We supply research laboratories with walking machines for work on balance and whole-body motion. Our next one is a full-size humanoid robot, delivered as a bare skeleton without body shells.

1. Quantity: 20 a year. It is a premium product; mass and motion come before cost.
2. Size and mass: 1,600 mm tall, 43 kg ready to run.
3. Legs: walk and kick, not run. Thigh 90° forward and 90° sideways, knee 130°, toes 40°; the foot turns 15° either way while the thigh stays still.
4. Trunk: bow 75°, turn 75° each way, look 70° to each side.
5. Arms: raise 150°, bend 120° at the elbow. Shoulders rise 25° and swing 15° forward.
6. Strength: 400 N m for a moment where hips and waist bend forward, at 200°/s. It must stand on the front of one foot for some seconds.
7. Payload: 2 kg at each arm's end. Hands come later and screw onto a male M10 thread; until then the ends are blunt.
8. Supply: 48 V, at least 1,000 Wh on board, charged within 12 hours without opening the robot.
9. Emergency stop on the back: time to squat, then all drives dead within 4 s of the press, whatever the computer does.
10. It hangs from our gantry's hook by one M8 eye bolt behind the head.
11. A laboratory must be able to replace any joint's electronics, sensors and gearing with hand tools.
12. Use: dry indoor rooms, hard level floors.

We have a general machine shop and an electronics bench. Outside firms do casting, sheet metal, moulding, printing, rubber, coating and circuit boards, and gear and motor makers build specials in small series for us.

**Design reasoning**

Mass and torque pull against each other here, so I start with the loads. The limit is 43 kg, but my first tally comes out higher, so I load everything with 49 kg, or 480 N.

Standing on one forefoot, that weight acts about 133 mm ahead of the ankle: 480 × 0.133 = 64 N m. In a squat on both legs, each knee carries about 200 N at 0.2 m, or 40 N m; on one leg it is more than double. A leg held out sideways, 8.5 kg at 0.38 m, asks 32 N m of the hip. An arm held straight out with 2 kg at 512 mm needs 10 N m for the load and about 5 for itself. The hardest demand is the 400 N m where hips and waist bend.

**One drive in four sizes**

With a 10:1 planetary stage, 400 N m needs 40 N m from the motor. A frameless motor of 84 mm diameter and 20 mm stack gives 2 N m all day, so that choice dies on mass. I take strain wave reducers of 100:1. At 240°/s the motor then turns at 4,000 rpm, and with 65 to 70% efficiency the continuous torques follow from the motors.

- S, 48 mm outside: 7.8 N m rated, 24 peak. Neck, shrug, arm twists, elbow, toe and shin twist.
- M, 60 mm: 24 and 54 N m. Shoulder, girdle swing and ankle.
- K, 78 mm: 56 and 157 N m. Knee, and roll and yaw of hips and waist.
- L, 100 mm: 137 and 450 N m. Forward bending of hips and waist.

That makes 36 drives, all built alike: a roller bearing at the output, motor behind, and a fixed board reading two magnetic rings in one plane. A hollow tube brings the output's turn back to the board and is also the cable way. In 18 drives the link itself is the motor's housing, which saves a second wall. The other 18 come off as whole units.

**Three turning axes in one pelvis**

Each hip and the waist must yaw. A K drive is 55 mm long, so two of them back to back take 110 mm out of a fixed height. I set the waist's output facing up and the hips' outputs facing down in one pelvis, a plate 24.5 mm thick from which the hip motors' housings rise. Their output faces are then only 44 mm apart.

The price is that a pitch drive's peak torque tilts these yaw bearings. On a race of 80 mm, 450 N m gives 2 × 450 / 0.08 = 11 kN against a static rating of 19 kN. So the yaw drives get that wide race in front of an ordinary K motor.

Below each hip yaw, a yoke holds a drum that is the pitch motor's housing. The roll drive can lie in front of the drum or behind it. In front, the lifted thigh would run into it, so it goes behind and limits the backward swing to 60°. At the front, a trunnion runs in a bush that can shift 1 mm either way, so the yoke needs no line fit. The waist uses the same arrangement, with its pitch axis 18 mm above the roll axis.

The thigh takes the pitch torque through two 8 mm dowels on a 56 mm circle: 450 / 0.056 = 8 kN each. Over a 6 mm cheek that is about 170 MPa, which 7075-T6 stands, as it yields near 500 MPa.

**An ankle that holds a forefoot**

An M drive directly on the ankle gives 24 N m where 64 is needed, and it hangs its mass at the end of the leg. I put two M drives high in the shin, with 24 mm cranks and two rods to the heel, on a universal joint. Rated torque gives 24 / 0.024 = 1,000 N a rod. With balls 28 mm behind the ankle, both rods together hold 56 N m, and 126 at peak. Both motors share every pitch load, and their difference rolls the foot.

The rods bypass the shin twist below, so their pull presses it together: 64 / 0.028 = 2.3 kN, and 2.8 kN with the weight. Their slope adds about 20 N m of tilt, or 1.7 kN on two roller rows 12 mm apart. The bearing's static rating is 12 kN.

**Shoulders**

The shoulder's pitch axis slopes at 45°, with its motor in the clavicle. A strut from a crank in the chest lifts the clavicle, so the shrug motor stays off the moving girdle. An arm held straight out with 2 kg puts about 20 N m on the clavicle's hinge. The strut acts at 100 mm, so it carries 200 N. At the crank's full 40.6 mm that asks 8.1 N m of a drive rated 7.8.

**Material and process**

There are dozens of different links at 20 to 80 a year. Casting patterns for each would not pay, and cast alloy would need thicker walls. I mill the links from 7075-T6 and turn the housings, caps and shafts. In return, pockets get cutter radii and every face must be open to a tool. The head shell is doubly curved with a 2.5 mm wall, so it is printed in PA12. The ankle rods are 42CrMo4, and the soles are laser-cut rubber.

**Power, cables and stopping**

Lithium cells in 13-cell strings of 157 Wh make two packs, three strings in front of the chest frame and five behind: 1,256 Wh and 6 kg. Each has its own ideal diode and fuse, so neither charges the other. The drives' returned energy therefore cannot enter the packs, and a braking resistor in each thigh takes it.

Supply and CAN reach the large drives from fused boards on pelvis, chest and thighs, and run on from drive to drive in the arms and neck. They pass through tubes and sleeved ports, with loops outside the hips and knees. Line plugs part the arms and neck. Dry rooms let me leave the thigh and ankle boards open.

The stop button has two contacts, each with its own timer. The computer has 3.0 s to squat, then the contactor opens. Only the three L drives have brakes, 1.4 N m at the motor or 140 at the joint. More brakes would cost mass I don't have.

**Assembly and service**

Each rotor and end cap is built up on the bench. Then come pelvis and yaw drives, legs, waist, chest, neck and arms, and last the plugs and chest covers. Boards, encoder rings and reducers come off with screws. The wave generator is set with retaining compound and needs a puller.

**Check against the brief**

- Height 1,600 mm: met. Mass 43 kg: missed; I estimate 48.6 kg, to be weighed. One cell string fewer would save only 0.75 of the 5.6 kg too many, and the rest would cost joints. Will you accept 48.6 kg, or which motions may go?
- Legs: ranges met. Thigh 110° straight ahead and 100° sideways, knee 145°, toe 45°, foot twist 20°. Walking and kicking are to be tested, once their joint torques and speeds are worked out.
- Trunk: met. The bow ends near 87°, where the chest cover reaches the pelvis frame; waist turn 90°, head 80°.
- Arms: met. Raise 175°, elbow 135°, shrug 30°, swing 20°. The top of the shrug needs the swing near its middle.
- 400 N m at 200°/s: 450 N m and 240°/s by rating, each alone. Together the targets make 1.4 kW at the joint, or some 40 A with losses, through a 30 A fuse. That can only be momentary, and is to be tested after the fuse's melting time at 40 A and the motor's torque at 3,300 rpm are worked out. Catalogue short cups of this frame are rated lower, so the gear maker must also confirm the 450 N m.
- One forefoot: to be tested. The ankle needs 64 N m against 56 rated and 126 peak, the toe 480 × 0.025 = 12 N m against 7.8 and 24, so both are above their continuous rating. Weight right on the toe's tip, 57 mm out, would ask 27 N m of a 24 N m toe drive, so the controller must keep it within 24 / 480 = 0.05 m of the toe's axis. The windings' heat over those seconds is still to be calculated.
- 2 kg payload: met at the shoulder, 15 N m against 24, and at the elbow, where 2 × 9.81 × 0.264 = 5.2 N m leaves 2.6 of the 7.8 for the forearm, enough for 2 kg at its middle. With the shrug half raised and the arm straight out, it is missed as a lasting load, 8.1 N m against 7.8. That stays open: the strut needs a longer lever or the shrug a stronger drive, or will you accept a short time only?
- M10 thread with a blunt end: met, with a 50 mm ball knob.
- Supply: met, 48 V and 1,256 Wh. Charging 26.8 Ah at 3 A through the side socket takes about 9 hours.
- Stop: the button is on the back, and the contactor opens after 3.13 s at the latest. That the drives are dead by 4 s isn't shown: if the bus's capacitors and the sinking joints can feed them for the 0.87 s left, the bus needs a discharge resistor. The stop is missed for a robot whose computer has failed, since the strap that must catch it is still to be worked out. Knees and ankles then go limp, so the squat matters. If the computer has failed there is no squat and 49 kg topples, so whenever the drives are on, a strap with just the slack for a squat must run from the gantry to the lifting eye, which limits walking to the gantry's reach. No robot can go out before strap, eye and chest top have passed a drop test with that slack. Its length has to be worked out from the gantry's height, and its give from the fall: to keep 480 N within the eye's 140 kg, or 1,370 N, it must give by at least 480 / (1,370 - 480) = 0.54 of the slack, which a plain lifting sling doesn't. That is for a strap that pulls evenly, as a tearing fall absorber does, and straight along the eye's shank. A springy one must give 480 / (1,370 / 2 - 480) = 2.3 times the slack, and a toppling chest pulls the eye aslant, where it bears less than 140 kg, so the strap must then pull more softly and give more. The strap is not yet in the model.
- Hoist: to be tested. The M8 eye is rated 140 kg, but the back of the head overhangs it by about 22 mm, so the strap has to lean past the head. What eye and chest top bear at that slant must be known before release.
- Service: met, with the puller, a vice to press the output tube into a new reducer, and a soldering iron, since the motor's phase wires end on pads of the board. At the toe, the glued rubber sole must first be peeled off the bearing cheek. A burnt stator is bonded in, and in 18 drives it takes the link with it.
- Dry rooms and level floors: suited, though the open boards tolerate no splashing.
- Cost at 20 a year: not costed.

Torque is judged from motor current, as there are no torque sensors. Laboratories that need fine force control will notice that.

design.py (build123d, millimetres) builds the pieces and their assembly, and ends with product, the parts list, where each made piece names the folder of its shop programs. Its other words: bodies: what moves as one, the first standing still; joins: how the copies of a body hold; joints: a tree, each at 0 in the pose drawn; stops: copies that meet at the end of a range; loops: pins that close a linkage; couples: gears, screws, belts and cables; cables: drawn only; order: each copy with the way it comes from, and how far; show: about six seconds of the product at work; yearly: how many are made in a year; spec: the ratings, loads, sizes and flows of such a product; drives: what moves each axis; tools: tool points with their payload; balances: it walks, flies, swims or balances. Part 1 of 4:

FILE: design.py
"""Slim 1600 mm humanoid with a bare milled skeleton: 36 strain wave joints in four sizes."""
import math
from collections import defaultdict, namedtuple
from dataclasses import dataclass, replace
from functools import cache

from build123d import *


# ---------------------------------------------------------------- skeleton (x outward, y to the back, z up)
HIP_X, HIP_Y = 88, 20  # hip centres; the legs stand behind the waist axis
THIGH, SHIN = 345, 385  # hip to knee, knee to ankle pitch
CROSS, SOLE = 11, 64  # ankle pitch to roll, roll to the floor
STANCE = 3  # each leg leans out by this angle
HIP_Z = SOLE + (THIGH + SHIN + CROSS) * math.cos(math.radians(STANCE))
HIP_YAW_Z, WAIST_YAW_Z = 69, 113  # output faces above the hip centres
WAIST_ROLL_Z, WAIST_PITCH_Z = 166, 184  # axes above the hip centres
NECK_Z = 310  # neck roll above the waist pitch axis
NECK_PITCH = (3, 58)  # y and z from the neck roll axis
GIRDLE_X, GIRDLE_Z = 36, 274  # where the swing and shrug axes cross, from the waist pitch axis
SHOULDER_X, SHOULDER_Z, SHOULDER_SLOPE = 165, 299, 45
SHOULDER_REACH = 50  # shoulder pitch output to shoulder centre
UPPER_ARM, FOREARM = 248, 264
ARM_LEAN, ELBOW_BEND = 12, 2

# ---------------------------------------------------------------- fits and screws
SLIP, PRESS, BOND = 0.04, 0.02, 0.04  # on diameter: pilots, pressed pins and bushes, bonded seats
RING_FIT, FLOAT = 0.01, 0.02  # interference of pressed bearing rings (N7 seats, k5 journals); play of rotor bearings in their seats, and of f7 pins in theirs (H7)
LEAD = 0.3  # lead-in chamfer
PITCH = {2: 0.4, 2.5: 0.45, 3: 0.5, 4: 0.7, 5: 0.8, 6: 1, 8: 1.25, 10: 1.5}
CLEAR = {2: 2.4, 2.5: 2.9, 3: 3.4, 4: 4.5, 5: 5.5}
COUNTERBORE = {2: 4.3, 2.5: 5.1, 3: 6.2, 4: 7.6, 5: 9.2}
HEAD = {2: 3.8, 2.5: 4.5, 3: 5.5, 4: 7, 5: 8.5}  # ISO 4762
SUNK = 2.24  # ISO 10642 head, in diameters
BEARINGS = {"6701": (12, 18, 4), "6702": (15, 21, 4), "6704": (20, 27, 4), "6804": (20, 32, 7), "6806": (30, 42, 7)}
BOARD_T = 1.2
ADD, CUT, KEEP = Mode.ADD, Mode.SUBTRACT, Mode.INTERSECT
UP, DOWN, OUT, IN, BACK, FRONT = (0, 0, 1), (0, 0, -1), (1, 0, 0), (-1, 0, 0), (0, 1, 0), (0, -1, 0)


@dataclass(frozen=True)
class Drive:
    """One size of joint unit. Its origin is the output face."""
    name: str
    od: float
    gear: int  # strain wave frame size, 100 to 1
    proud: float  # output face ahead of the bearing's outer ring
    ring: float
    spline: float
    out_d: float
    hub: float  # pilot on the output face
    out_pcd: float
    out_m: float
    out_holes: int
    tie_pcd: float
    tie_m: float
    ties: int
    tie_seat: float
    stator: float
    gap_d: float
    rotor_bore: float
    stack: float
    wind: float
    bearing: str
    idler: str
    tube: float
    seat: float  # bore for the cover
    ledge: float  # bore between the two lugs that carry the board
    board_pcd: float
    motor: float  # N m all day
    rated: float
    peak: float
    speed: int  # degrees a second, at the reducer's highest input speed
    dowel: float = 0  # two of the output's holes take dowels of this size
    brake: float = 0  # its length
    like: "Drive | None" = None  # the size whose motor, shaft, end cap and board it has behind a stronger output bearing

    core = property(lambda s: s.like or s)
    pitch_d = property(lambda s: round(s.gear * 2.54, 1))
    journal = property(lambda s: BEARINGS[s.bearing][0])
    nose = property(lambda s: s.journal - 1)
    shoulder = property(lambda s: s.proud + s.ring + s.spline)
    seal = property(lambda s: s.proud + s.ring - 2)  # the wave generator's front, with the inner seal in it
    seal_w = property(lambda s: 2 if s.tube < 10 else 3)
    stack_from = property(lambda s: s.shoulder + 3 + s.wind)
    web = property(lambda s: s.stack_from + s.stack + s.wind + 1)
    split = property(lambda s: s.web + 1.5)  # housing meets end cap
    encoder = property(lambda s: s.web + 1.1 + s.brake)  # the shoulder that the motor's encoder ring is screwed against
    board = property(lambda s: s.encoder + TRACKS + SENSOR_GAP + SENSOR_H)
    length = property(lambda s: s.web + 14 + s.brake)
    port = property(lambda s: {"6701": 9, "6704": 16, "6804": 16, "6806": 24}[s.idler])  # the cover's cable way
    journal_h = property(lambda s: BEARINGS[s.idler][2] + 1)  # the cover's
    eye = property(lambda s: s.tube - 2)  # the tube's cable way
    tube_seat = property(lambda s: s.tube + 0.2)
    floor = property(lambda s: s.board - UNDER_BOARD)
    lead_r = property(lambda s: LEAD_WAYS[s.name][0])


S = Drive("S", 48, 14, 1, 9, 6, 34, 14, 26, 3, 6, 43, 2.5, 4, 4, 38, 25, 17, 8, 3, "6701", "6701", 7, 38, 25, 31, 0.12, 7.8, 24, 480)
M = Drive("M", 60, 17, 1, 10, 7, 46, 27, 38, 3, 12, 55, 2.5, 6, 4.5, 50, 35, 26, 12, 3.5, "6702", "6704", 10, 50, 36, 42, 0.36, 24, 54, 420)
K = Drive("K", 78, 25, 1, 10, 7, 62, 14, 52, 4, 12, 72, 3, 8, 5, 66, 48, 38, 12, 3.5, "6702", "6704", 10, 66, 52, 58, 0.8, 56, 157, 330, 4)
L = Drive("L", 100, 32, 6, 14, 9, 74, 30, 56, 5, 12, 92, 4, 8, 15, 84, 62, 51, 20, 4.5, "6702", "6806", 10, 66, 52, 58, 2, 137, 450, 240, 8, 11)
Y = replace(K, name="Y", like=K, od=96, out_d=80, tie_pcd=90, ties=12, tie_seat=6.5)  # yaw of hips and waist: its wide race takes a pitch drive's peak torque as a tilting moment
T = replace(S, name="T", like=S, ring=21)  # shin twist: the whole leg stands on it, so it has two rows of rollers, 12 apart
KNEE_DRIVE = replace(K, like=K, idler="6804")  # the knee's idler bearing takes most of the leg's side moment
RATIO = 100
HUB_H, COVER_T = 2, 2  # output pilot, cover plate
FINE, RUN_OUT = 0.5, 0.9  # the encoder rings' threads
SHAFT_END, RING_FROM, TUBE_END, TRACKS = 2.5, 3, 4.8, 5.1  # behind the motor ring's shoulder: the rotor shaft's end, the output ring's front, the tube's end, both magnetic tracks
SENSOR_H, SENSOR_GAP = 0.9, 0.7  # the gap strays by 0.3 at most
BRAKE_SEAT = 14.8  # the brake disc slides on it, and is driven by its flat
AIR_GAP, NOSE_FLAT, WAVE_GAP = 0.5, 0.6, 0.5  # the last: room for the wave washer behind the rear rotor bearing
WAVE_SHEET, WAVE_FREE = 0.25, {"6701": 0.95, "6702": 1.25}  # that washer's strip, and its free height
UNDER_BOARD, LUG_W = 5.3, 6  # air under the board, and the lugs that stand in it
DOWELS = {4: (12, 6), 8: (16, 10)}  # length, and how deep they stand in the piece that they slide in
LEAD_WAYS = {"S": (15.5, 3.2), "M": (21, 4.2), "K": (25.5, 5.2), "L": (29.5, 5.2)}  # motor leads pass the end cap: radius, hole
PHASE_WIRES = {"S": 1, "M": 1.3, "K": 1.6, "L": 1.8}  # over their PTFE: 0.25, 0.5, 1 and 1.5 mm2
MOTOR_GRAMS = {"S": (48, 22), "M": (98, 42), "K": (165, 62), "L": (400, 150)}  # stator, rotor
SIDE_PORTS = {"S": ((30, 150), 5, 2.65), "K": ((270,), 7.5, 1.3)}  # cable ways round an end cap: angles, bore, and how far their axis lies under the board
SLEEVE_T = 0.4  # the silicone lining of the holes that leads pass
TAIL_D, FEED_D, CAN_D = 2.6, 3.3, 1.2  # cores of 2.5 and 4 mm2 over their thin PTFE, and the twisted pair beside them
TAIL_PADS, TAIL_CAN, SENSOR_SOCKET = (2.4, 19), (6.4, 17), (0, -10)  # on the large joint board: where its tails and CAN pair lie, each side of the middle, and the inertial sensor's socket
LINE_PLUG = 24  # the length of a mated plug in a lead
TAIL_EYE = (10, 0, 1)  # that board's hole, drawn toward the pads so that the tails can bend down into the tube

Bolts = namedtuple("Bolts", "spots m grip length head")  # spots lie on the joint face, z toward the heads


# ---------------------------------------------------------------- sketches and features
def at(point, way, x=None):
    """A frame at a point whose z axis points that way."""
    return Location(Plane(point, x_dir=x or (BACK if abs(way[0]) > 0.9 else OUT), z_dir=way))


def circle_of(frame, pcd, count, start=0):
    return [frame * Rot(0, 0, start + 360 * k / count) * Pos(pcd / 2, 0, 0) for k in range(count)]


def sketched(arcs):
    """A closed sketch from its corners' arcs (start, middle, end), joined by lines."""
    with BuildSketch() as sketch:
        with BuildLine():
            for (a, m, b), (c, _, _) in zip(arcs, arcs[1:] + arcs[:1]):
                if (a - b).length > 1e-6:
                    ThreePointArc(a, m, b)
                if (b - c).length > 1e-6:
                    Line(b, c)
        make_face()
    return sketch.sketch


def outline(*corners):
    """A sketch through corners (u, v) or (u, v, fillet radius)."""
    points, arcs = [Vector(*c[:2]) for c in corners], []
    for k, corner in enumerate(corners):
        p, r = points[k], corner[2] if len(corner) > 2 else 0
        a, b = (points[k - 1] - p).normalized(), (points[(k + 1) % len(points)] - p).normalized()
        half = math.acos(max(-1, min(1, a.dot(b)))) / 2
        run = r / math.tan(half)
        arcs.append((p + a * run, p + (a + b).normalized() * (r / math.sin(half) - r) if r else p, p + b * run))
    return sketched(arcs)


def both(*half):
    """An outline that is symmetric about v, from its right half."""
    return outline(*half, *[(-c[0], *c[1:]) for c in half[::-1] if c[0]])


def belt(*wheels):
    """A sketch that runs anticlockwise round circles (u, v, radius); a negative radius is a hollow, 0 a corner."""
    normals, arcs = [], []
    for (u, v, r), (u2, v2, r2) in zip(wheels, wheels[1:] + wheels[:1]):
        normals.append(math.atan2(v2 - v, u2 - u) - math.acos((r - r2) / math.hypot(u2 - u, v2 - v)))
    for k, (u, v, r) in enumerate(wheels):
        a = normals[k - 1]
        sweep = (normals[k] - a) % math.tau if r >= 0 else -((a - normals[k]) % math.tau)
        arcs.append(tuple(Vector(u + r * math.cos(a + sweep * f), v + r * math.sin(a + sweep * f)) for f in (0, 0.5, 1)))
    return sketched(arcs)


def box(u0, u1, v0, v1, r=0):
    return outline((u0, v0, r), (u1, v0, r), (u1, v1, r), (u0, v1, r))


def disc(d, u=0, v=0):
    with BuildSketch() as sketch:
        with Locations((u, v)):
            Circle(d / 2)
    return sketch.sketch


def slab(axis, sketch, a, b, mode=ADD, edge=(0, 0)):
    """Extrudes a sketch from a to b along x (u, v = y, z), y (x, z) or z (x, y); edge chamfers the rims at a and b."""
    plane = {"x": Plane.YZ.offset(a), "y": Plane.XZ.offset(-a), "z": Plane.XY.offset(a)}[axis]
    way = Vector({"x": OUT, "y": BACK, "z": UP}[axis]) * (1 if b > a else -1)
    with BuildPart() as prism:
        extrude(plane * sketch, abs(b - a), dir=way)
        for end, size in zip((0, -1), edge):
            if size:
                chamfer(prism.faces().filter_by(Axis((0, 0, 0), way)).sort_by(Axis((0, 0, 0), way))[end].edges(), size)
    add(prism.part, mode=mode)


def cove(u, v, along_u, along_v):
    """The fillet that a cutter leaves in an inside corner; the signs say where the corner opens."""
    return box(*sorted((u, u + along_u)), *sorted((v, v + along_v))) - disc(2 * abs(along_u), u + along_u, v + along_v)


def turn(profile, frames=(Location(),), mode=ADD):
    """Revolves a profile of (radius, z) or (radius, z, fillet) about the z axis of each frame."""
    with BuildPart() as round_body:
        revolve(Plane.XZ * outline(*profile), Axis.Z)
    add([frame * round_body.part for frame in frames], mode=mode)


def deep(*profile):
    """(diameter, depth) of a joint unit as (radius, z)."""
    return [(d / 2, -depth, *rest) for d, depth, *rest in profile]


def bore(frames, d, a, b, mode=CUT):
    turn([(0, a), (d / 2, a), (d / 2, b), (0, b)], frames, mode)


def pilot(frames, d, a, b):
    """A bore from z = a to b with a lead-in at a."""
    turn([(0, a), (d / 2 + LEAD, a), (d / 2, a + math.copysign(LEAD, b - a)), (d / 2, b), (0, b)], frames, CUT)


def clearance(bolts, top=None):
    """Clearance holes; a countersink or counterbore runs from the head's seat up to top."""
    r, grip = CLEAR[bolts.m] / 2, bolts.grip
    wide = SUNK * bolts.m / 2 if bolts.head == "sunk" else COUNTERBORE[bolts.m] / 2
    seat = [(r, grip - wide + r), (wide, grip)] if bolts.head == "sunk" else [(r, grip), (wide, grip)] if top else [(r, grip)]
    turn([(0, 0), (r, 0), *seat, *([(wide, top)] if top else []), (0, top or grip)], bolts.spots, CUT)


def tapped(bolts, through=None):
    """Tapped holes: through that thickness, or blind with room under the screw and the tap."""
    r, pitch = bolts.m / 2, PITCH[bolts.m]
    if through:
        return bore(bolts.spots, bolts.m, 0, -through)
    depth, core = bolts.length - bolts.grip + 1.5 * pitch, r - pitch / 2
    turn([(0, 0), (r, 0), (r, -depth), (core, -depth), (core, -depth - 2 * pitch), (0, -depth - 2 * pitch - 0.6 * core)], bolts.spots, CUT)


def facets(rows):
    """Trims a link's four long edges: rows (z, x0, x1, y0, y1, bevel) of the link's section; a negative bevel runs out."""
    far = 60
    for sx, sy in ((1, 1), (1, -1), (-1, 1), (-1, -1)):
        cuts = []
        for z, x0, x1, y0, y1, bevel in rows:
            x, y = (x1 if sx > 0 else x0), (y1 if sy > 0 else y0)
            cuts.append(Plane.XY.offset(z) * outline((x - sx * (bevel + 8), y + sy * 8), (x + sx * 8, y - sy * (bevel + 8)), (x + sx * far, y + sy * far)))
        loft(cuts, ruled=True, mode=CUT)


# ---------------------------------------------------------------- interfaces of a joint unit
def seat_for(bearing):
    return BEARINGS[bearing][1] - RING_FIT


def rotor_seat(drive):
    return BEARINGS[drive.bearing][1] + FLOAT


def journal_for(bearing):
    return BEARINGS[bearing][0] + RING_FIT


def rear_of(drive, frame):
    """The frame of a unit's motor, end cap and board."""
    return frame * Pos(0, 0, drive.core.shoulder - drive.shoulder)


def tie_spots(drive, frame):
    return circle_of(frame, drive.tie_pcd, drive.ties, 180 / drive.ties)


def pad_ties(drive, frame):
    """Tie screws that pass the whole unit and end in the link behind it."""
    grip = drive.length - drive.tie_seat
    return Bolts(tie_spots(drive, frame * Pos(0, 0, -drive.length)), drive.tie_m, grip, 5 * math.ceil((grip + 4) / 5), "cap")


def cap_ties(drive, frame):
    """Tie screws that end in a tapped end cap, where the link itself is the motor's housing."""
    grip = drive.split - drive.tie_seat
    return Bolts(tie_spots(drive, frame * Pos(0, 0, -drive.split)), drive.tie_m, grip, 5 * math.ceil((grip + 4) / 5), "cap")


def ring_ties(frame):
    """They hold a yaw unit's wide reducer to the pelvis."""
    return Bolts(tie_spots(Y, frame * Pos(0, 0, -Y.shoulder)), Y.tie_m, Y.shoulder - Y.tie_seat, 16, "cap")


def sunk_ties(frame):
    """They hold a yaw unit's end cap; their heads lie in the pelvis, under the reducer."""
    return cap_ties(K, frame)._replace(grip=K.split - K.shoulder - K.tie_m - 0.2, length=30)


def small_spots(drive, frame, depth, way):
    """Two places between the ties."""
    return [frame * at((side * (min(drive.tie_pcd, K.tie_pcd) - 0.5) / 2, 0, -depth), way) for side in (1, -1)]


def cover_screws(drive, frame, long=False):
    """They hold the cover; long ones pass the end cap and end in the motor's housing. The largest unit's carry the load of its idler bearing."""
    if drive is L:
        return Bolts(circle_of(frame * at((0, 0, COVER_T - L.length), DOWN), K.tie_pcd, L.ties), 2.5, COVER_T, 8, "sunk")
    grip = drive.length - drive.split if long else COVER_T
    return Bolts(small_spots(drive, frame, drive.length - grip, DOWN), 2, grip, 16 if long else 6, "sunk")


def reducer_screws(drive, frame):
    """With the long cover screws they keep a unit together that is off its link."""
    grip = drive.shoulder - drive.proud
    return Bolts(small_spots(drive, frame, drive.shoulder, UP), 2, grip, 5 * math.ceil((grip + 3) / 5), "sunk")


def case_dowels(frame):
    """They take the largest unit's torque from its circular spline into the drum; z points into the spline."""
    return circle_of(frame * Pos(0, 0, -L.shoulder), L.tie_pcd, 2)


def out_dowels(drive, frame):
    return circle_of(frame, drive.out_pcd, 2) if drive.dowel else []


def out_spots(drive, frame):
    """The output ring's tapped holes."""
    return [spot for k, spot in enumerate(circle_of(frame, drive.out_pcd, drive.out_holes)) if not drive.dowel or k % (drive.out_holes // 2)]


def out_bolts(drive, frame, thick, count=6):
    """Screws through a link of that thickness into the output ring."""
    if drive.dowel:
        return Bolts(out_spots(drive, frame), drive.out_m, thick, 16 if drive is L or thick > 7 else 12, "sunk")
    return Bolts(circle_of(frame, drive.out_pcd, count), 3, 3, 8, "cap")


def plain_bolts(frame):
    """Screws whose heads stand on a 5 mm flange on a small unit."""
    return out_bolts(S, frame, 5)._replace(grip=5, length=10)


def output_face(drive, frame, thick, count=6):
    """Pilot bore, screw holes and dowel holes of a link that sits on an output."""
    pilot([frame], drive.hub + SLIP, 0, thick)
    clearance(out_bolts(drive, frame, thick, count), thick + 1)
    if drive.dowel:
        pilot(out_dowels(drive, frame), drive.dowel - PRESS, thick, 0)


def rear_pad(drive, frame, thick, blind=False):
    """Pilot bore and tapped holes of a link that carries a unit by its back."""
    pilot([frame], BEARINGS[drive.idler][0] + SLIP, -drive.length, -drive.length - thick)
    tapped(pad_ties(drive, frame), None if blind else thick)


def idler_seat(drive, frame, thick, blind=False):
    """Seat for the bearing that runs on the cover's journal, 1 behind the unit."""
    _, od, width = BEARINGS[drive.idler]
    a, fit = drive.length + 1, seat_for(drive.idler)
    back = [(od - 3, a + width + 0.5), (0, a + width + 0.5)] if blind else [(od - 3, a + thick + 1), (0, a + thick + 1)]
    turn(deep((0, a), (fit + 2 * LEAD, a), (fit, a + LEAD), (fit, a + width), (od - 3, a + width), *back), [frame], CUT)


def motor_seat(drive, frame):
    """Makes a link the motor's housing: pilot for the reducer, bearing seat, stator bore and tie holes."""
    d, a, od = drive, drive.shoulder, BEARINGS[drive.bearing][1]
    spigot, fit = d.stator - SLIP, rotor_seat(d)
    turn(deep((0, a - 3), (od + 4, a - 3), (od + 4, a - 1), (spigot - 2 * LEAD, a - 1), (spigot, a - 1 + LEAD), (spigot, a + 1), (0, a + 1)), [frame])
    turn(deep((0, a - 4), (od - 2.5, a - 4), (od - 2.5, a - 2), (fit, a - 2), (fit, a + 2 - LEAD), (fit + 2 * LEAD, a + 2), (d.stator - 2, a + 2), (d.stator - 2, d.stack_from),
              (d.stator + BOND, d.stack_from), (d.stator + BOND, d.split - LEAD), (d.stator + BOND + 2 * LEAD, d.split), (0, d.split)), [frame], CUT)
    bore(tie_spots(d, frame), CLEAR[d.tie_m], -a, -d.split)


def side_ports(drive):
    angles, _, under = SIDE_PORTS[drive.name]
    return [Rot(0, 0, angle) * at((0, 0, under - drive.board), OUT) for angle in angles]


def side_way(drive):
    return SIDE_PORTS[drive.name][1]


def board_bolts(drive, frame):
    return Bolts([frame * at((side * drive.board_pcd / 2, 0, -drive.board), DOWN) for side in (1, -1)], 2, BOARD_T, 5, "cap")


# ---------------------------------------------------------------- joint units: made pieces
def make_housing(drive):
    with BuildPart() as housing:
        a, b = drive.shoulder, drive.split
        turn(deep((0, a), (drive.od - 2 * LEAD, a), (drive.od, a + LEAD), (drive.od, b - LEAD), (drive.od - 2 * LEAD, b), (0, b)))
        motor_seat(drive, Location())
        tapped(cover_screws(drive, Location(), long=True))
        tapped(reducer_screws(drive, Location()))
    return housing.part


def board_room(drive):
    """The air under a joint board, which rests on two lugs and touches no other metal."""
    with BuildSketch() as room:
        Circle(drive.seat / 2 - 0.5)
        with Locations([(side * (drive.ledge / 2 + 9), 0) for side in (1, -1)]):
            Rectangle(20, LUG_W, mode=CUT)
        fillet([corner for corner in room.vertices() if abs(corner.X) > drive.ledge / 2], 2.1)
    return room.sketch


def make_end_cap(drive, threaded=False, ported=False):
    d, od, fit, end = drive, BEARINGS[drive.bearing][1], rotor_seat(drive), drive.length - COVER_T
    rim = [(d.od, d.split + 11), (K.od, end)] if d is L else [(d.od, end - LEAD), (d.od - 2 * LEAD, end)]  # the large drums are barrels
    with BuildPart() as cap:
        turn(deep((od - 2.5, d.web + 1.5), (fit, d.web + 1.5), (fit, d.web - 2.5 + LEAD), (fit + 2 * LEAD, d.web - 2.5), (od + 4, d.web - 2.5), (od + 4, d.web),
                  (d.stator - 2 * LEAD, d.web), (d.stator, d.web + LEAD), (d.stator, d.split), (d.od - 2 * LEAD, d.split), (d.od, d.split + LEAD), *rim,
                  (d.seat + 2 * LEAD, end), (d.seat, end - LEAD), (d.seat, d.board), (d.ledge, d.board), (d.ledge, d.web + 2.5), (od - 2.5, d.web + 2.5)))
        slab("z", board_room(d), -d.board, -d.floor, CUT)
        if threaded:
            tapped(cap_ties(d, Location()), None if d is L else end - d.split)
            tapped(cover_screws(d, Location()))
        else:
            bore(tie_spots(d, Location()), CLEAR[d.tie_m], -d.split, -end)
            bore(cover_screws(d, Location()).spots, CLEAR[2], 0, d.split - end)
        tapped(board_bolts(d, Location()), None if d is L else d.board - d.web)
        bore([Pos(0, d.lead_r)], LEAD_WAYS[d.name][1], -d.web, -d.floor)
        if ported:
            bore(side_ports(d), side_way(d), d.seat / 2 - 2, d.od)
    return cap.part


def make_cover(drive, journal=True):
    """Closes the board's room, centred by a ring that slides into the end cap; its journal is the unit's rear pilot, or carries the idler bearing of a fork."""
    d, end, way, top = journal_for(drive.idler), drive.length, drive.port, drive.length + drive.journal_h
    a, ring = end - COVER_T, drive.seat - SLIP
    od, spigot, root = (K.od, 2.5, [(d + 3, end), (d + 3, end + 1), (d, end + 1)]) if drive is L else (drive.od, 1, [(d, end)])  # half of a leg's roll moment stands on the largest
    back = [*root, (d, top - LEAD), (d - 2 * LEAD, top), (way, top)] if journal else [(way, end)]
    with BuildPart() as cover:
        turn(deep((way, a), (drive.seat - 3, a), (drive.seat - 3, a - spigot), (ring - 2 * LEAD, a - spigot), (ring, a - spigot + LEAD), (ring, a), (od, a), (od, end), *back))
        clearance(cover_screws(drive, Location()))
        if journal and drive is not L or drive is M:  # for the tie screws, or those of an ankle board
            bore(tie_spots(drive, Location()), CLEAR[drive.tie_m], -a, -end)
    return cover.part


def make_rotor_shaft(drive):
    """The front bearing's inner ring lies between its shoulder and the wave generator's hub, and takes the reducer's thrust both ways. The motor's encoder ring is screwed on its tail."""
    d, a, fit = drive, drive.shoulder, journal_for(drive.bearing)
    seat, tip, end, way = d.rotor_bore - BOND, d.seal + d.seal_w + 0.2, d.encoder + SHAFT_END, d.tube + 1
    first, last, rear = d.stack_from - 0.5, d.stack_from + d.stack + 0.5, d.web - 2.5 - WAVE_GAP
    tail = [(fit, d.encoder - d.brake), (BRAKE_SEAT - SLIP, d.encoder - d.brake + LEAD), (BRAKE_SEAT - SLIP, d.encoder)] if d.brake else [(fit, d.encoder)]
    with BuildPart() as shaft:
        turn(deep((way, tip), (d.nose - 2 * LEAD, tip), (d.nose, tip + LEAD), (d.nose, a - 1.9), (fit, a - 1.9), (fit, a + 2), (d.journal + 2, a + 2),
                  (d.journal + 2, first - 1), (seat + 2, first - 1), (seat + 2, first), (seat, first), (seat, last - LEAD), (seat - 2 * LEAD, last), (d.journal + 2, last),
                  (d.journal + 2, rear), (fit, rear), *tail, (d.nose, d.encoder), (d.nose, end - LEAD), (d.nose - 2 * LEAD, end), (way, end)))
        slab("z", box(d.nose / 2 - NOSE_FLAT, 10, -10, 10), 1.9 - a, 1 - tip, CUT)  # flat that drives the wave generator
        if d.brake:
            slab("z", box(d.nose / 2, 10, -10, 10), d.brake - d.encoder, -d.encoder, CUT)
    return shaft.part


def make_output_tube(drive):
    """Brings the output's turn back to the encoder, and is the cable way. Ground all along and to length, and pressed into the output ring up to its collar; the encoder ring is screwed on its end."""
    d, seat, held, end = drive, drive.tube_seat + PRESS, drive.proud + drive.ring - 3, drive.encoder + TUBE_END
    with BuildPart() as tube:
        turn(deep((d.eye, -HUB_H), (d.tube + 1, -HUB_H), (d.tube + 1, 0), (seat, 0), (seat, held - 1), (d.tube, held), (d.tube, end - LEAD), (d.tube - 2 * LEAD, end), (d.eye, end)))
    return tube.part


def make_joint_board(drive):
    with BuildPart() as board:
        slab("z", disc(drive.seat - 2), 0, BOARD_T)
        slab("z", disc(*TAIL_EYE) if drive is K else disc(drive.eye), 0, BOARD_T, CUT)
        bore(circle_of(Location(), drive.board_pcd, 2), 2.2, 0, BOARD_T)
        half = 2.5 if drive is K else 2
        slab("z", box(-half, half, -drive.seat, half - drive.lead_r, half - 0.01), 0, BOARD_T, CUT)  # notch for the motor leads
    return board.part


# ---------------------------------------------------------------- joint units: bought pieces
def make_bearing_outer_ring(drive):
    d, b = drive, drive.proud + drive.ring
    edge, race = (4 if d is L else 0.5), d.out_d + 0.1
    with BuildPart() as ring:
        turn(deep((race + 1.4, d.proud), (d.od - 2 * edge, d.proud), (d.od, d.proud + edge), (d.od, b - LEAD), (d.od - 2 * LEAD, b), (max(race, d.pitch_d + 1), b),
                  (max(race, d.pitch_d + 1), b - 3), (race, b - 3.5), (race, d.proud + 2), (race + 1.4, d.proud + 2)))
        bore(tie_spots(d, Location()), CLEAR[d.tie_m], 0, -b)
        bore(tie_spots(d, Location()), COUNTERBORE[d.tie_m] + (0.6 if d is L else 0.1), 0, -d.tie_seat)
        if d not in (L, Y):
            clearance(reducer_screws(d, Location()))
    return ring.part


def make_lip_seal(drive):
    with BuildPart() as seal:
        turn(deep((drive.out_d, drive.proud + 1.2), (drive.out_d + 1.4, drive.proud + 0.2), (drive.out_d + 1.4, drive.proud + 2), (drive.out_d, drive.proud + 2)))
    return seal.part


def make_inner_seal(drive):
    """It turns with the wave generator; its lip runs on the output tube and keeps the grease from brake, encoders and board."""
    d, a, b, lip = drive, drive.seal, drive.seal + drive.seal_w, drive.tube - 0.5
    with BuildPart() as seal:
        turn(deep((lip, a + 0.3), (d.tube + 1, a + 0.3), (d.tube + 1.6, b - 0.7), (d.nose - 1.4, b - 0.7), (d.nose - 1.4, a), (d.nose + BOND, a), (d.nose + BOND, b), (d.tube + 0.8, b), (lip, a + 0.7)))
    return seal.part


def output_thread(drive):
    return drive.proud + drive.core.ring - 3.5


def make_output_ring(drive):
    d, b = drive, drive.proud + drive.ring - 3
    with BuildPart() as ring:
        turn(deep((d.tube + 1.2, -HUB_H), (d.hub - 2 * LEAD, -HUB_H), (d.hub, LEAD - HUB_H), (d.hub, 0), (d.out_d - 1, 0), (d.out_d, 0.5), (d.out_d, b), (d.tube_seat, b), (d.tube_seat, 0), (d.tube + 1.2, 0)))
        bore(out_spots(d, Location()), d.out_m, 0, -output_thread(d))
        if d.dowel:
            pilot(out_dowels(d, Location()), d.dowel + PRESS, 0, -DOWELS[d.dowel][1])
        groove = d.out_pcd - max(d.out_m, d.dowel) - 3
        turn(deep((d.hub, 0), (groove, 0), (groove, 0.72 * b), (d.hub, 0.72 * b)), mode=CUT)
        if d is Y:
            turn(deep((K.out_d - 2, 0), (d.out_d - 10, 0), (d.out_d - 10, b / 2), (K.out_d - 2, b / 2)), mode=CUT)
        if d is L:
            turn(deep((d.tube + 4, -HUB_H), (d.hub - 5, -HUB_H), (d.hub - 5, b - 5), (d.tube + 4, b - 5)), mode=CUT)
        if d is M:
            bore(circle_of(Location(), 19, 6), 4.5, HUB_H, 0)  # the flexspline's screws lie in these
    return ring.part


def make_circular_spline(drive):
    d, a, b = drive, drive.proud + drive.ring, drive.shoulder
    with BuildPart() as spline:
        turn(deep((d.pitch_d + 0.2, a), (d.od - 2 * LEAD, a), (d.od, a + LEAD), (d.od, b - LEAD), (d.od - 2 * LEAD, b), (d.stator, b), (d.stator, b - 1.2), (d.pitch_d + 0.2, b - 1.2)))
        bore(tie_spots(d, Location()), CLEAR[d.tie_m], -a, -b)
        if d is L:
            pilot(case_dowels(Location()), 4 + PRESS, 0, DOWELS[4][1] + 0.5)
        elif d is Y:
            turn(deep((K.tie_pcd, a), (d.out_d + 2, a), (d.out_d + 2, b - 3), (K.tie_pcd, b - 3)), mode=CUT)
        else:
            clearance(reducer_screws(d, Location()))
    return spline.part


def make_flexspline(drive):
    d, a, b = drive, drive.proud + drive.ring - 3, drive.shoulder - 1.5
    with BuildPart() as cup:
        turn(deep((d.tube + 1, a), (d.pitch_d * 0.6, a), (d.pitch_d * 0.6, a + 0.3), (d.pitch_d, a + 0.3), (d.pitch_d, b), (d.pitch_d - 1, b), (d.pitch_d - 1, a + 0.7), (d.tube + 1, a + 0.7)))
    return cup.part


def make_wave_generator(drive):
    """Its hub bears on the front bearing's inner ring."""
    d, a, b = drive, drive.shoulder - 6.5, drive.shoulder - 1.7
    relief, rim, hub, bearing = BEARINGS[d.bearing][1] + 5, d.pitch_d - 1.2, d.journal + 1.8, d.shoulder - 2
    with BuildPart() as cam:
        turn(deep((d.nose + BOND, d.seal), (d.nose + 6, d.seal), (d.nose + 6, a), (rim, a), (rim, b), (relief, b), (relief, a + 3), (hub, a + 3), (hub, bearing), (d.nose + BOND, bearing)))
        slab("z", box(d.nose / 2 - NOSE_FLAT + BOND / 2, d.nose / 2 + 0.5, -3.5, 3.5), -d.seal - d.seal_w, -bearing)
    return cam.part


def make_stator(drive):
    d, a, b = drive, drive.stack_from, drive.stack_from + drive.stack
    inner, outer = d.gap_d + 2, d.stator - 3.2
    with BuildPart() as stator:
        turn(deep((d.gap_d, a), (inner, a), (inner, a - d.wind + 1), (inner + 2, a - d.wind), (outer - 2, a - d.wind), (outer, a - d.wind + 1), (outer, a), (d.stator, a),
                  (d.stator, b), (outer, b), (outer, b + d.wind - 1), (outer - 2, b + d.wind), (inner + 2, b + d.wind), (inner, b + d.wind - 1), (inner, b), (d.gap_d, b)))
    return stator.part


def make_magnet_rotor(drive):
    d, a, b = drive, drive.stack_from - 0.5, drive.stack_from + drive.stack + 0.5
    with BuildPart() as rotor:
        turn(deep((d.rotor_bore, a), (d.gap_d - 2 * AIR_GAP, a), (d.gap_d - 2 * AIR_GAP, b), (d.rotor_bore, b)))
    return rotor.part


def make_motor_encoder_ring(drive):
    """Its track lies round the output's, in one plane. Origin: the face that bears on the shaft's shoulder."""
    hole, hub, inner, flange = drive.nose, drive.journal + 2, drive.nose + 5, SHAFT_END - 0.8
    with BuildPart() as ring:
        turn(deep((hole + 0.1, 0), (hub, 0), (hub, flange), (inner + 7, flange), (inner + 7, TRACKS), (inner, TRACKS), (inner, SHAFT_END), (hole, SHAFT_END), (hole, RUN_OUT), (hole + 0.1, RUN_OUT)))
        bore(circle_of(Location(), inner + 7, 2), 1.5, -flange, -TRACKS)  # notches for the key
    return ring.part


def make_output_encoder_ring(drive):
    """Its lip stops on the end of the tube."""
    with BuildPart() as ring:
        turn(deep((drive.tube, RING_FROM), (drive.nose + 4, RING_FROM), (drive.nose + 4, TRACKS), (drive.eye, TRACKS), (drive.eye, TUBE_END), (drive.tube, TUBE_END)))
        slab("z", box(-drive.tube / 2 + 0.3, drive.tube / 2 - 0.3, -0.6, 0.6), -TUBE_END, -TRACKS, CUT)  # notches for the key
    return ring.part


def make_wave_washer(size):
    """Three waves, at their working height."""
    od, sheet = BEARINGS[size][1], WAVE_SHEET
    wave, turns = (WAVE_GAP - sheet) / 2, [math.radians(10 * k) for k in range(36)]
    rims = [Edge.make_spline([(d / 2 * math.cos(a), d / 2 * math.sin(a), wave + wave * math.cos(3 * a)) for a in turns], periodic=True) for d in (od - 2.8, od - 0.4)]
    with BuildPart() as washer:
        extrude(Face.make_surface_from_curves(*rims), sheet, dir=UP)
    return washer.part


def make_line_plug():
    """Both halves, mated, with the latch. Origin: the middle of one end."""
    with BuildPart() as plug:
        slab("z", box(-4.8, 4.8, -3.5, 3.5, 0.5), 0, LINE_PLUG)
        slab("z", box(-5.4, 5.4, -4.1, 4.1, 0.6), 7, LINE_PLUG - 8)
        slab("x", outline((3, 2), (6.5, 1), (6.5, 10), (3, 12)), -1.7, 1.7)
    return plug.part


def make_sleeve(hole, length, wall):
    with BuildPart() as sleeve:
        turn([(hole / 2 - wall, 0), ((hole - BOND) / 2, 0), ((hole - BOND) / 2, -length), (hole / 2 - wall, -length)])
    return sleeve.part


def make_brake_body():
    a = L.web + 2.5
    with BuildPart() as body:
        turn(deep((22, a), (L.ledge - BOND, a), (L.ledge - BOND, a + L.brake - 0.5), (22, a + L.brake - 0.5), (22, a + 4.1), (45, a + 4.1), (45, a + 1.9), (22, a + 1.9)))
    return body.part


def make_brake_disc():
    """Its hub can shift along the shaft, between the rear bearing and the encoder ring, so the disc finds the middle of its slot."""
    a, front, back = L.web + 2.8, L.encoder - L.brake + 2 * LEAD, L.encoder - LEAD
    with BuildPart() as hub:
        turn(deep((BRAKE_SEAT, front), (17, front), (17, a), (21, a), (21, a + 1.7), (44, a + 1.7), (44, a + 3.7), (21, a + 3.7), (21, back), (BRAKE_SEAT, back)))
        slab("z", box((L.nose + SLIP) / 2, 7.8, -3, 3), -front, -back)
    return hub.part


def make_ball_bearing(size, ring):
    d, od, width = BEARINGS[size]
    race, middle = (d + (od - d) / 3) / 2 - (0.05 if ring == "inner" else 0), width / 2
    rim = d / 2 if ring == "inner" else od / 2
    with BuildPart() as bearing:
        turn([(rim, 0), (race, 0), (race, middle - 0.6), (race + 0.6, middle), (race, middle + 0.6), (race, width), (rim, width)])
    return bearing.part


def make_nut(m, flats, thick):
    with BuildPart() as nut:
        with BuildSketch():
            RegularPolygon(flats / 2, 6, major_radius=False)
            Circle(m / 2, mode=CUT)
        extrude(amount=thick)
    return nut.part


def make_dowel(d, length, pull=0):
    """pull: the thread in its end, by which it is drawn out."""
    with BuildPart() as pin:
        turn([(0, 0), (d / 2 - LEAD, 0), (d / 2, 2 * LEAD), (d / 2, length - 2 * LEAD), (d / 2 - LEAD, length), (0, length)])
        if pull:
            bore([Location()], pull, length, length - 1.6 * pull)
    return pin.part


def make_bush(d, length, flange=0):
    """A composite bush with a wall of 1, as it sits in its H7 seat. Origin: the seat's mouth."""
    r, outer, top = (d + FLOAT) / 2, (d + 2 + PRESS) / 2, 1 if flange else 0
    mouth = [(r, top, 0.9), (flange / 2, top), (flange / 2, 0)] if flange else [(r, -0.2), (r + 0.2, 0)]
    with BuildPart() as bush:
        turn([*mouth, (outer, 0), (outer, top - length + 2 * LEAD), (outer - 0.2, top - length), (r, top - length)])
    return bush.part


def make_screw(head, m, length):
    """ISO 4762 ("cap"), ISO 10642 ("sunk") or ISO 7380 ("button"); the origin is where it bears."""
    r, tip = m / 2, 0.12 * m
    top = {"cap": [(r, 0), (HEAD[m] / 2, 0), (HEAD[m] / 2, 0.9 * m), (HEAD[m] / 2 - 0.1 * m, m), (0, m)],
           "sunk": [(r, r - SUNK * r), (SUNK * r, 0), (0, 0)],
           "button": [(r, 0), (0.95 * m, 0), (0.95 * m, 0.1 * m), (0.45 * m, 0.55 * m), (0, 0.55 * m)]}[head]
    with BuildPart() as screw:
        turn([(0, -length), (r - tip, -length), (r, tip - length), *top])
        with BuildSketch(Plane.XY.offset(top[-1][1])):
            RegularPolygon((0.4 if head == "cap" else 0.32) * m, 6, major_radius=False)
        extrude(amount=-0.45 * m, mode=CUT)
    return screw.part


# ---------------------------------------------------------------- pelvis (origin: between the hip centres, on the waist axis)
WAIST_FLANGE_AT = at((0, 0, WAIST_YAW_Z), UP)
WAIST_YAW = WAIST_FLANGE_AT * Rot(0, 0, 180 / Y.ties)  # its ties fall between those of the hips
HIP_YAWS = [at((side * HIP_X, HIP_Y, HIP_YAW_Z), DOWN, IN) for side in (1, -1)]
PELVIS_LOW, PELVIS_TOP = WAIST_YAW_Z - K.split, WAIST_YAW_Z - K.shoulder
PELVIS_FRONT, FRAME_T = -56, 10
FRAME_BOLTS = Bolts([at((side * x, -49, PELVIS_LOW), UP) for side in (1, -1) for x in (68, 103)], 4, 5, 12, "cap")
SPACER = 4  # under every board that is not in a joint
BRANCH_BOARD, BRANCH_HOLES = (70, 21), [(-20, 0), (20, 0)]
Socket = namedtuple("Socket", "plus minus top can", defaults=[None])  # its pins on the board, the height of its plug, and the CAN socket that goes with it
PIN_H = 10  # where a plug's contacts meet the socket's
BRANCH_IN, BRANCH_OUT = (Socket((side * 29.2, 3.6), (side * 29.2, -3.6), 24, (side * 20, 6.9)) for side in (-1, 1))  # XT60
BRANCH_TAPS = [Socket((side * 4.3, 0), (side * 10, 0), 23, (side * 20, -6.9)) for side in (-1, 1)]  # Mega-Fit
SHELF_Z = 80  # the hips' branch boards lie behind the frame
HIP_BRANCHES = [at((side * 75, PELVIS_FRONT + 0.7 + BRANCH_BOARD[1] / 2, SHELF_Z + SPACER), UP, (side, 0, 0)) for side in (1, -1)]


def branch_bolts(place):
    return Bolts([place * Pos(u, v, -SPACER) for u, v in BRANCH_HOLES], 3, SPACER + BOARD_T, 10, "cap")


def yaw_seat(frame):
    """Makes the pelvis a yaw unit's housing."""
    motor_seat(K, frame)
    ties = sunk_ties(frame)
    bore(ties.spots, HEAD[ties.m] + 0.3, ties.grip, K.split - K.shoulder)
    tapped(ring_ties(frame))


def make_pelvis():
    r = Y.od / 2 + 0.5
    with BuildPart() as pelvis:
        slab("z", both((106, PELVIS_FRONT, 6), (HIP_X + r, -8, 60), (HIP_X + r, HIP_Y + r, r), (58, HIP_Y + r, 20), (30, r + 1.5, 30)), PELVIS_LOW, PELVIS_TOP)
        for side, frame, board in zip((1, -1), HIP_YAWS, HIP_BRANCHES):
            turn(deep((0, K.shoulder), (K.od, K.shoulder), (K.od, K.split - LEAD), (K.od - 2 * LEAD, K.split), (0, K.split)), [frame])
            open_side = box(*sorted((side * (HIP_X - 10), side * (HIP_X + 60))), HIP_Y - 22, HIP_Y + 60)
            slab("z", disc(Y.od + 2, side * HIP_X, HIP_Y) + open_side, PELVIS_LOW, HIP_YAW_Z + Y.shoulder, CUT)  # room for the reducer
            yaw_seat(frame)
            x, y, _ = board.position
            slab("z", box(*sorted((x - side * (BRANCH_BOARD[0] / 2 + 1), side * 150)), -70, y + BRANCH_BOARD[1] / 2 + 0.8, 4.2), SHELF_Z, PELVIS_TOP, CUT)
            tapped(branch_bolts(board))
        yaw_seat(WAIST_YAW)
        clearance(FRAME_BOLTS, SHELF_Z - PELVIS_LOW)
    return pelvis.part


def make_branch_board():
    with BuildPart() as board:
        slab("z", box(-BRANCH_BOARD[0] / 2, BRANCH_BOARD[0] / 2, -BRANCH_BOARD[1] / 2, BRANCH_BOARD[1] / 2, 3.5), 0, BOARD_T)
        bore([Pos(u, v) for u, v in BRANCH_HOLES], 3.2, 0, BOARD_T)
    return board.part


def make_pelvis_frame():
    with BuildPart() as frame:
        shape = both((0, -24, 9), (66, 53, 22), (82, 59, 20), (110, 59, 6), (110, 97, 5), (56, 97, 40), (0, 86, 60)) - both((0, -9, 4), (64, 70, 4), (0, 74, 80))
        slab("y", shape, PELVIS_FRONT - FRAME_T, PELVIS_FRONT, edge=(2.5, 0))
        for side in (1, -1):
            panel = (4, 78, 1.7), (75, 74.5, 5), (66, 61, 1.7), (96, 65, 3), (92, 90, 3), (56, 91.5, 30), (4, 82.8, 1.7)  # sunk panels, with a rib between them
            slab("y", outline(*[(side * x, z, r) for x, z, r in panel]), PELVIS_FRONT - FRAME_T, PELVIS_FRONT - FRAME_T + 2, CUT, edge=(0, 1.5))
            slab("z", outline((side * 61, PELVIS_FRONT), (side * 61, -42, 6), (side * 109, -42, 6), (side * 109, PELVIS_FRONT)), PELVIS_LOW - 8, PELVIS_LOW)
        tapped(FRAME_BOLTS, 8)
    return frame.part


# ---------------------------------------------------------------- drums and yokes of hips and waist (origin: on the roll axis)
DRUM_HALF, PAD_FROM, PAD_T = 44, 51, 6
ROLL = at((0, PAD_FROM + PAD_T + K.length, 0), BACK)  # the roll unit lies behind the drum
YOKE_BACK, YOKE_T = PAD_FROM + PAD_T + K.length, 7
TRUNNION_Y, ARM_Y, ARM_T = -51, -60, 6
TRUNNION = at((0, TRUNNION_Y, 0), FRONT)
TRUNNION_D, SLEEVE_D, TRUNNION_L = 15, 18, 10  # a hard sleeve is bonded to the trunnion, on which the ring's bush can shift by 1 either way
RING_D, RING_PCD, RING_T = 41, 34, 8
RING_AT = at((0, ARM_Y + RING_T, 0), FRONT)
CAP_BOLTS = Bolts(circle_of(TRUNNION * Pos(0, 0, TRUNNION_L), 10, 4), 2.5, 2, 6, "cap")
HIP_BRIDGE, WAIST_BASE = 10, 9  # the yokes' plates on the yaw outputs
RELIEF_D, RELIEF_T, SPOT_FACE = 42, 6, 10.5  # they are thinner in the middle, where the drum passes
WAIST_DROP = WAIST_PITCH_Z - WAIST_ROLL_Z
YOKE_FLANGE = at((0, 0, HIP_YAW_Z), DOWN)
WAIST_FLANGE = at((0, 0, WAIST_YAW_Z - WAIST_ROLL_Z), UP)
YAW_LEAD_Z, YAW_WAY = -35, 8.1
HIP_CAP_R = math.hypot(HIP_X, HIP_Y) - K.od / 2  # from the waist axis to the hips' end caps


def pitch_unit(rise=0):
    return at((DRUM_HALF, 0, rise), OUT)


def ring_bolts(up):
    """Five screws round the closed side of the yoke's U."""
    return Bolts([at((0, ARM_Y, 0), FRONT) * Rot(0, 0, up * 45 * k) * Pos(RING_PCD / 2, 0, 0) for k in range(5)], 3, 3, 8, "cap")


def roll_bolts(up):
    """The roll output's screws, but for the one in the yoke's U."""
    bolts = out_bolts(K, ROLL, YOKE_T)
    return bolts._replace(spots=[spot for spot in bolts.spots if up * spot.position.Z > 1 - K.out_pcd / 2])


def make_drum(rise=0):
    """Motor housing of a pitch joint, with the roll joint's trunnion in front and its pad behind."""
    r = (TRUNNION_D - BOND) / 2
    barrel, neck = (0, rise, L.od / 2), lambda way: [(PAD_FROM - 5.5, rise + way * 32.5, -5.5), (PAD_FROM, rise + way * 33, 0), (PAD_FROM + 1, rise + way * 33, 0)]
    under, over = neck(-1), [(PAD_FROM + PAD_T, 20, 0), (PAD_FROM + PAD_T, K.od / 2, 0), (PAD_FROM - 1, K.od / 2 + 5.5, -5.5)] if rise else neck(1)[::-1]
    with BuildPart() as drum:
        slab("x", belt(barrel, (TRUNNION_Y + 3.5, rise + 11, 3), (TRUNNION_Y + 3.5, -11, 3), barrel, *under, *over), DRUM_HALF - L.split, DRUM_HALF - L.shoulder)
        slab("y", disc(K.od), PAD_FROM, PAD_FROM + PAD_T)
        turn([(0, -4), (10, -4), (10, 0), (r, 0), (r, TRUNNION_L - LEAD), (r - LEAD, TRUNNION_L), (0, TRUNNION_L)], [TRUNNION])
        motor_seat(L, pitch_unit(rise))
        pilot(case_dowels(pitch_unit(rise)), 4 - PRESS, 0, DOWELS[4][1] - DOWELS[4][0])
        pilot([ROLL], BEARINGS[K.idler][0] + SLIP, -K.length, -K.length - K.journal_h - 0.5)
        tapped(pad_ties(K, ROLL)._replace(length=K.length + 3))  # runs on into the neck
        tapped(CAP_BOLTS)
    return drum.part


def make_bearing_ring():
    r = SLEEVE_D / 2 + 1
    with BuildPart() as ring:
        turn([(r + LEAD, 0), (RING_D / 2 - LEAD, 0), (RING_D / 2, LEAD), (RING_D / 2, RING_T - 1), (RING_D / 2 - 1, RING_T), (r, RING_T), (r, LEAD)])
        bore(circle_of(Location(), RING_PCD, 8), 3, 0, RING_T)
    return ring.part


def make_trunnion_sleeve():
    r, outer = TRUNNION_D / 2, (SLEEVE_D - FLOAT) / 2
    with BuildPart() as ring:
        turn([(r + LEAD, 0), (outer, 0), (outer, TRUNNION_L - 0.8), (outer - LEAD, TRUNNION_L), (r, TRUNNION_L), (r, LEAD)])
    return ring.part


def make_trunnion_cap():
    with BuildPart() as cap:
        turn([(0, 0), (11, 0), (11, 4.5), (10.5, 5), (0, 5)])
        clearance(CAP_BOLTS._replace(spots=circle_of(Location(), 10, 4)), 5)
    return cap.part


def yoke_ends(up):
    """An open U in each arm, for the roll output's pilot and for the trunnion; up: the side of the yoke's bridge."""
    r = (K.hub + SLIP) / 2
    slab("y", belt((0, 0, r), (0, -up * 60, r)), YOKE_BACK - 1, YOKE_BACK + YOKE_T + 1, CUT)
    clearance(roll_bolts(up))
    pilot(out_dowels(K, ROLL), K.dowel - PRESS, YOKE_T, 0)
    slab("y", belt((0, 0, 12), (0, -up * 40, 12)), ARM_Y - ARM_T - 1, ARM_Y + 1, CUT)
    clearance(ring_bolts(up), ARM_T + 3)


def yoke_flange(frame, thick):
    """Where a yoke sits on its yaw output."""
    bore([frame], RELIEF_D, RELIEF_T, 2 * thick)
    bore(out_spots(K, frame), SPOT_FACE, thick, 2 * thick)
    output_face(K, frame, thick)


def make_hip_yoke():
    top, under, front, back = HIP_YAW_Z, HIP_YAW_Z - HIP_BRIDGE, ARM_Y - ARM_T, YOKE_BACK + YOKE_T
    with BuildPart() as yoke:
        slab("x", outline((front, -12), (ARM_Y - 1, -12), (ARM_Y, -9), (ARM_Y, 29, 20), (-30, under, 20), (27.5, under, 14), (50, 43, 12), (YOKE_BACK, 43, 3.2), (YOKE_BACK, 30), (back, 30), (back, 56, 10),
                          (70, top, 40), (-32, top, 12), (front, 33, 24)), -33, 33)
        slab("z", both((25, front - 1), (25, -30, 20), (32, -14, 30), (32, 18, 30), (20, 44, 30), (20, back + 1)), -20, top, KEEP)
        for side in (1, -1):
            slab("y", outline((0, -11), (side * 21.5, -11, 4.5), (side * 23, 12, 25), (side * 12, 33, 25), (side * 12, 51, 12), (side * 30, 63), (side * 30, -20), (0, -20)), front - 1, -32, CUT)
        slab("z", box(-14, 14, 56, 104, 6), 46, top, CUT)
        slab("y", belt((0, 0, 33), (20, 44, 0), (-20, 44, 0)), YOKE_BACK, back)
        yoke_ends(1)
        yoke_flange(YOKE_FLANGE, HIP_BRIDGE)
    return yoke.part

def make_waist_yoke():
    low, front, back = WAIST_YAW_Z - WAIST_ROLL_Z, ARM_Y - ARM_T, YOKE_BACK + YOKE_T
    half, rail, ledge, rail_top = 49, low + 12.5, low + 22, low + 45  # two angle rails pass over the hips' end caps, each side of the roll unit
    with BuildPart() as yoke:
        slab("x", outline((front, 12), (ARM_Y - 1, 12), (ARM_Y, 9), (ARM_Y, low + 30, 6), (-33, low + WAIST_BASE, 6), (16, low + WAIST_BASE, 20), (38, ledge - 1, 10), (50, rail_top, 6), (back, rail_top), (back, low),
                          (-46, low), (front, low + 21, 12)), -half - 1, half + 1)
        slab("z", both((21, front - 1), (21, -38, 12), (33, -16, 20), (33, 0, 20), (half, 28, 20), (half, back)), low, 20, KEEP)
        slab("z", box(-60, 60, front - 1, back + 1) - disc(2 * math.floor(HIP_CAP_R - 1)), low, rail, CUT)
        slab("z", box(-K.od / 2 - 2, K.od / 2 + 2, 0, YOKE_BACK, 6.2), ledge, 0, CUT)
        slab("z", box(-29.5, 29.5, PAD_FROM - 0.5, YOKE_BACK, 3.2), low, 0, CUT)  # a solid wedge joins the rails ahead of this
        slab("y", belt((0, 0, 33), (-half, rail_top, 0), (half, rail_top, 0)), YOKE_BACK, back)
        for side in (1, -1):
            slab("y", outline((0, 11), (side * 21, 11, 4.4), (side * 21, 0), (side * 30, 0), (side * 30, 20), (0, 20)), front - 1, ARM_Y + 1, CUT)
        yoke_ends(-1)
        bore([at((0, 0, YAW_LEAD_Z), FRONT)], YAW_WAY, 30, -front)  # cable way
        yoke_flange(WAIST_FLANGE, WAIST_BASE)
    return yoke.part


# ---------------------------------------------------------------- thigh (origin: hip centre; the left one, x outward)
CHEEK_R, CHEEK_T, IDLER_T, CROTCH = 37, 6, 8, -82
KNEE_INNER, KNEE_BROW = -30, 25  # the brow: the thigh's lower edge, ahead of the knee
KNEE = at((KNEE_INNER, 0, -THIGH), IN)  # the reducer lies on the inner side
KNEE_OUTER, KNEE_BOSS_D = KNEE_INNER + K.length + 1, 39
POCKET_X, POCKET_W, POCKET_END, POCKET_FLOOR, WEB_T = 9, 27, -212, -6, 6
THIGH_INNER = -10
HIP_CHEEK_BOLTS = Bolts([at((THIGH_INNER, y, z), IN) for y in (-15, 0) for z in (-92, -108)], 4, IDLER_T, 14, "sunk")
KNEE_CHEEK_BOLTS = Bolts([at((KNEE_OUTER, y, z - THIGH), OUT) for y in (-25, -3) for z in (46, 56)], 3, 5, 12, "sunk")
THIGH_BOARD = (24, 112)
THIGH_BOARD_AT = at((POCKET_X, POCKET_FLOOR - SPACER, -142), FRONT)
THIGH_BOARD_HOLES = [(0, 41), (0, -50)]
HIP_SOCKET, SERVICE_PORT, THIGH_LINK = Socket((-3.6, 8), (3.6, 8), 24), (-5, -13), [(9.4, 11.5), (9.4, -26)]  # on the board; the hip's plug goes in from behind, where the pelvis cannot reach it
THIGH_BOARD_BOLTS = Bolts([THIGH_BOARD_AT * Pos(u, v, -SPACER) for u, v in THIGH_BOARD_HOLES], 3, SPACER + BOARD_T, 10, "cap")
HIP_EXTENSION = 60
LEG_CABLE, LEG_FEED, PORT_L = 6.5, 8, 15  # two cores of 2.5 and of 4 mm2, each with a CAN pair, in their sheaths
PORT_Y, THIGH_PORTS = -15.5, [(-99, 8.1, LEG_CABLE), (-111, 9.2, LEG_FEED)]  # cable ways in the outer wall: height, bore, and the cable that their sleeve grips
KNEE_LEADS, REAR_FLOOR, CLIP_Z = (4, 12), -21, -217
SERVICE_SOCKET = at((1, -36, 51 - THIGH), FRONT)
RESISTOR = at((POCKET_X, POCKET_FLOOR + WEB_T, -179), BACK)  # the thigh is the heat sink of the leg's braking resistor
RESISTOR_BOLTS = Bolts(circle_of(Location(), 21, 2), 3, 2, 6, "cap")
RESISTOR_WAY, RESISTOR_PORT = 4.2, at((POCKET_X, POCKET_FLOOR + WEB_T, -144), BACK)


@cache
def make_thigh_left():
    knee, out = -THIGH, DRUM_HALF + CHEEK_T
    with BuildPart() as thigh:
        slab("y", outline((DRUM_HALF, 40), (out, 40), (out, -42, 60), (41, -72, 80), (37, -120), (KNEE_OUTER, knee + 66), (KNEE_OUTER, knee + KNEE_BROW), (KNEE_INNER, knee + KNEE_BROW), (KNEE_INNER, knee - 40),
                          (KNEE_INNER - 7, knee - 40), (KNEE_INNER - 7, knee + 40, 30), (-28, knee + 62, 8), (-15, knee + 66, 5), (THIGH_INNER, -120), (THIGH_INNER, CROTCH), (24, CROTCH, 8), (33, -57, 20),
                          (DRUM_HALF, -43, 8)), -40, 40)
        slab("x", belt((0, 0, CHEEK_R), (-24, -120, 0), (-29, knee + 66, 0), (-29, knee + 56, 7), (0, knee, 36), (10, knee + 66, 0), (24, -120, 0)), -40, 60, KEEP)
        slab("x", disc(K.od + 4, 0, knee) + box(6, 50, knee, knee + 66), KNEE_INNER, 40, CUT)
        facets([(-122, THIGH_INNER, 37, -24, 24, -0.5), (-165, -11.4, 33.9, -25.4, 20, 3.5), (knee + 88, -14.3, 27.5, -28.3, 11.9, 7.5), (knee + 72, -14.8, 26.4, -28.8, 10.5, -0.5)])
        slab("y", box(POCKET_X - POCKET_W / 2, POCKET_X + POCKET_W / 2, POCKET_END, -60, 10), -40, POCKET_FLOOR, CUT)
        slab("y", outline((-5, -126, 6), (-6, POCKET_END, 6), (24, POCKET_END, 6), (31, -126, 6)), POCKET_FLOOR + WEB_T, 40, CUT)
        slab("y", outline((-4.5, POCKET_END + 9, 6), (-8, knee + 62, 6), (-22, knee + 58, 4), (-22, knee + 46, 4), (13, knee + 46, 4), (13, knee + 62, 6), (20, knee + 70, 6), (22.5, POCKET_END + 9, 6)), REAR_FLOOR, 40, CUT)
        bore([Rot(-HIP_EXTENSION, 0, 0) * at((0, 0, 0), BACK)], K.od + 4, 20, 200)  # room for the roll unit
        for z, hole, _ in THIGH_PORTS:
            bore([at((POCKET_X, PORT_Y, z), OUT)], hole, 0, 40)
        z = THIGH_BOARD_AT.position.Z + HIP_SOCKET.plus[1]
        slab("y", box(POCKET_X - 9.5, POCKET_X + 9.5, z - 5.5, z + 5.5, 2.7), POCKET_FLOOR, POCKET_FLOOR + WEB_T, CUT)  # window for the hip's plug
        x, y, z = SERVICE_SOCKET.position
        slab("y", box(x - 7.5, x + 7.5, z - 7.5, z + 7.5, 3), y - 4, y + 12, CUT)
        bore([SERVICE_SOCKET], 4.5, -12, -20)
        output_face(L, pitch_unit(), CHEEK_T)
        output_face(K, KNEE, 7)
        tapped(HIP_CHEEK_BOLTS)
        tapped(KNEE_CHEEK_BOLTS)
        for spot, through in zip(THIGH_BOARD_BOLTS.spots, (None, WEB_T)):
            tapped(THIGH_BOARD_BOLTS._replace(spots=[spot]), through)
        tapped(RESISTOR_BOLTS._replace(spots=[RESISTOR * spot for spot in RESISTOR_BOLTS.spots]), WEB_T)
        bore([RESISTOR_PORT], RESISTOR_WAY, 0, -WEB_T)
    return thigh.part


def make_thigh_right():
    left = make_thigh_left()
    with BuildPart() as thigh:
        mirror(left, Plane.YZ)
    return thigh.part


@cache
def make_hip_cheek_left():
    inner = -DRUM_HALF
    with BuildPart() as cheek:
        slab("y", outline((inner, 30), (inner - IDLER_T, 30), (inner - IDLER_T, -45, 23), (-29, -77.5, 12), (THIGH_INNER - IDLER_T, -86, 4), (THIGH_INNER - IDLER_T, -116), (THIGH_INNER, -116), (THIGH_INNER, -82), (-22, -72, 10), (inner, -42, 15)), -30, 30)
        slab("x", belt((0, 0, 26), (-15, -108, 7), (0, -108, 7), (62, -76, -60)), -60, 0, KEEP)
        idler_seat(L, pitch_unit(), IDLER_T)
        clearance(HIP_CHEEK_BOLTS, IDLER_T + 3)
    return cheek.part


def make_hip_cheek_right():
    left = make_hip_cheek_left()
    with BuildPart() as cheek:
        mirror(left, Plane.YZ)
    return cheek.part


@cache
def make_knee_cheek_left():
    with BuildPart() as cheek:
        slab("x", belt((0, -THIGH, 25), (0, 55 - THIGH, 7), (-26, 55 - THIGH, 7)), KNEE_OUTER, KNEE_OUTER + 5, edge=(0, 1))
        slab("x", disc(KNEE_BOSS_D, 0, -THIGH), KNEE_OUTER, KNEE_OUTER + IDLER_T, edge=(0, 1))  # boss round the bearing
        idler_seat(KNEE_DRIVE, KNEE, IDLER_T)
        clearance(KNEE_CHEEK_BOLTS)
    return cheek.part


def make_knee_cheek_right():
    left = make_knee_cheek_left()
    with BuildPart() as cheek:
        mirror(left, Plane.YZ)
    return cheek.part


def make_thigh_board():
    with BuildPart() as board:
        slab("z", box(-THIGH_BOARD[0] / 2, THIGH_BOARD[0] / 2, -THIGH_BOARD[1] / 2, THIGH_BOARD[1] / 2, 3), 0, BOARD_T)
        bore([Pos(u, v) for u, v in THIGH_BOARD_HOLES], 3.2, 0, BOARD_T)
    return board.part


def make_braking_resistor():
    """Origin: the middle of its base."""
    with BuildPart() as resistor:
        slab("y", both((13.5, 0), (13.5, RESISTOR_BOLTS.grip), (7.5, RESISTOR_BOLTS.grip), (7.5, 15, 4)), -25, 25)
        clearance(RESISTOR_BOLTS)
    return resistor.part


def make_service_socket():
    with BuildPart() as socket:
        slab("z", box(-7.45, 7.45, -7.45, 7.45, 3), -12, -1)
        slab("z", box(-4.5, 4.5, -1.6, 1.6, 1.5), -7, -1, CUT)
    return socket.part
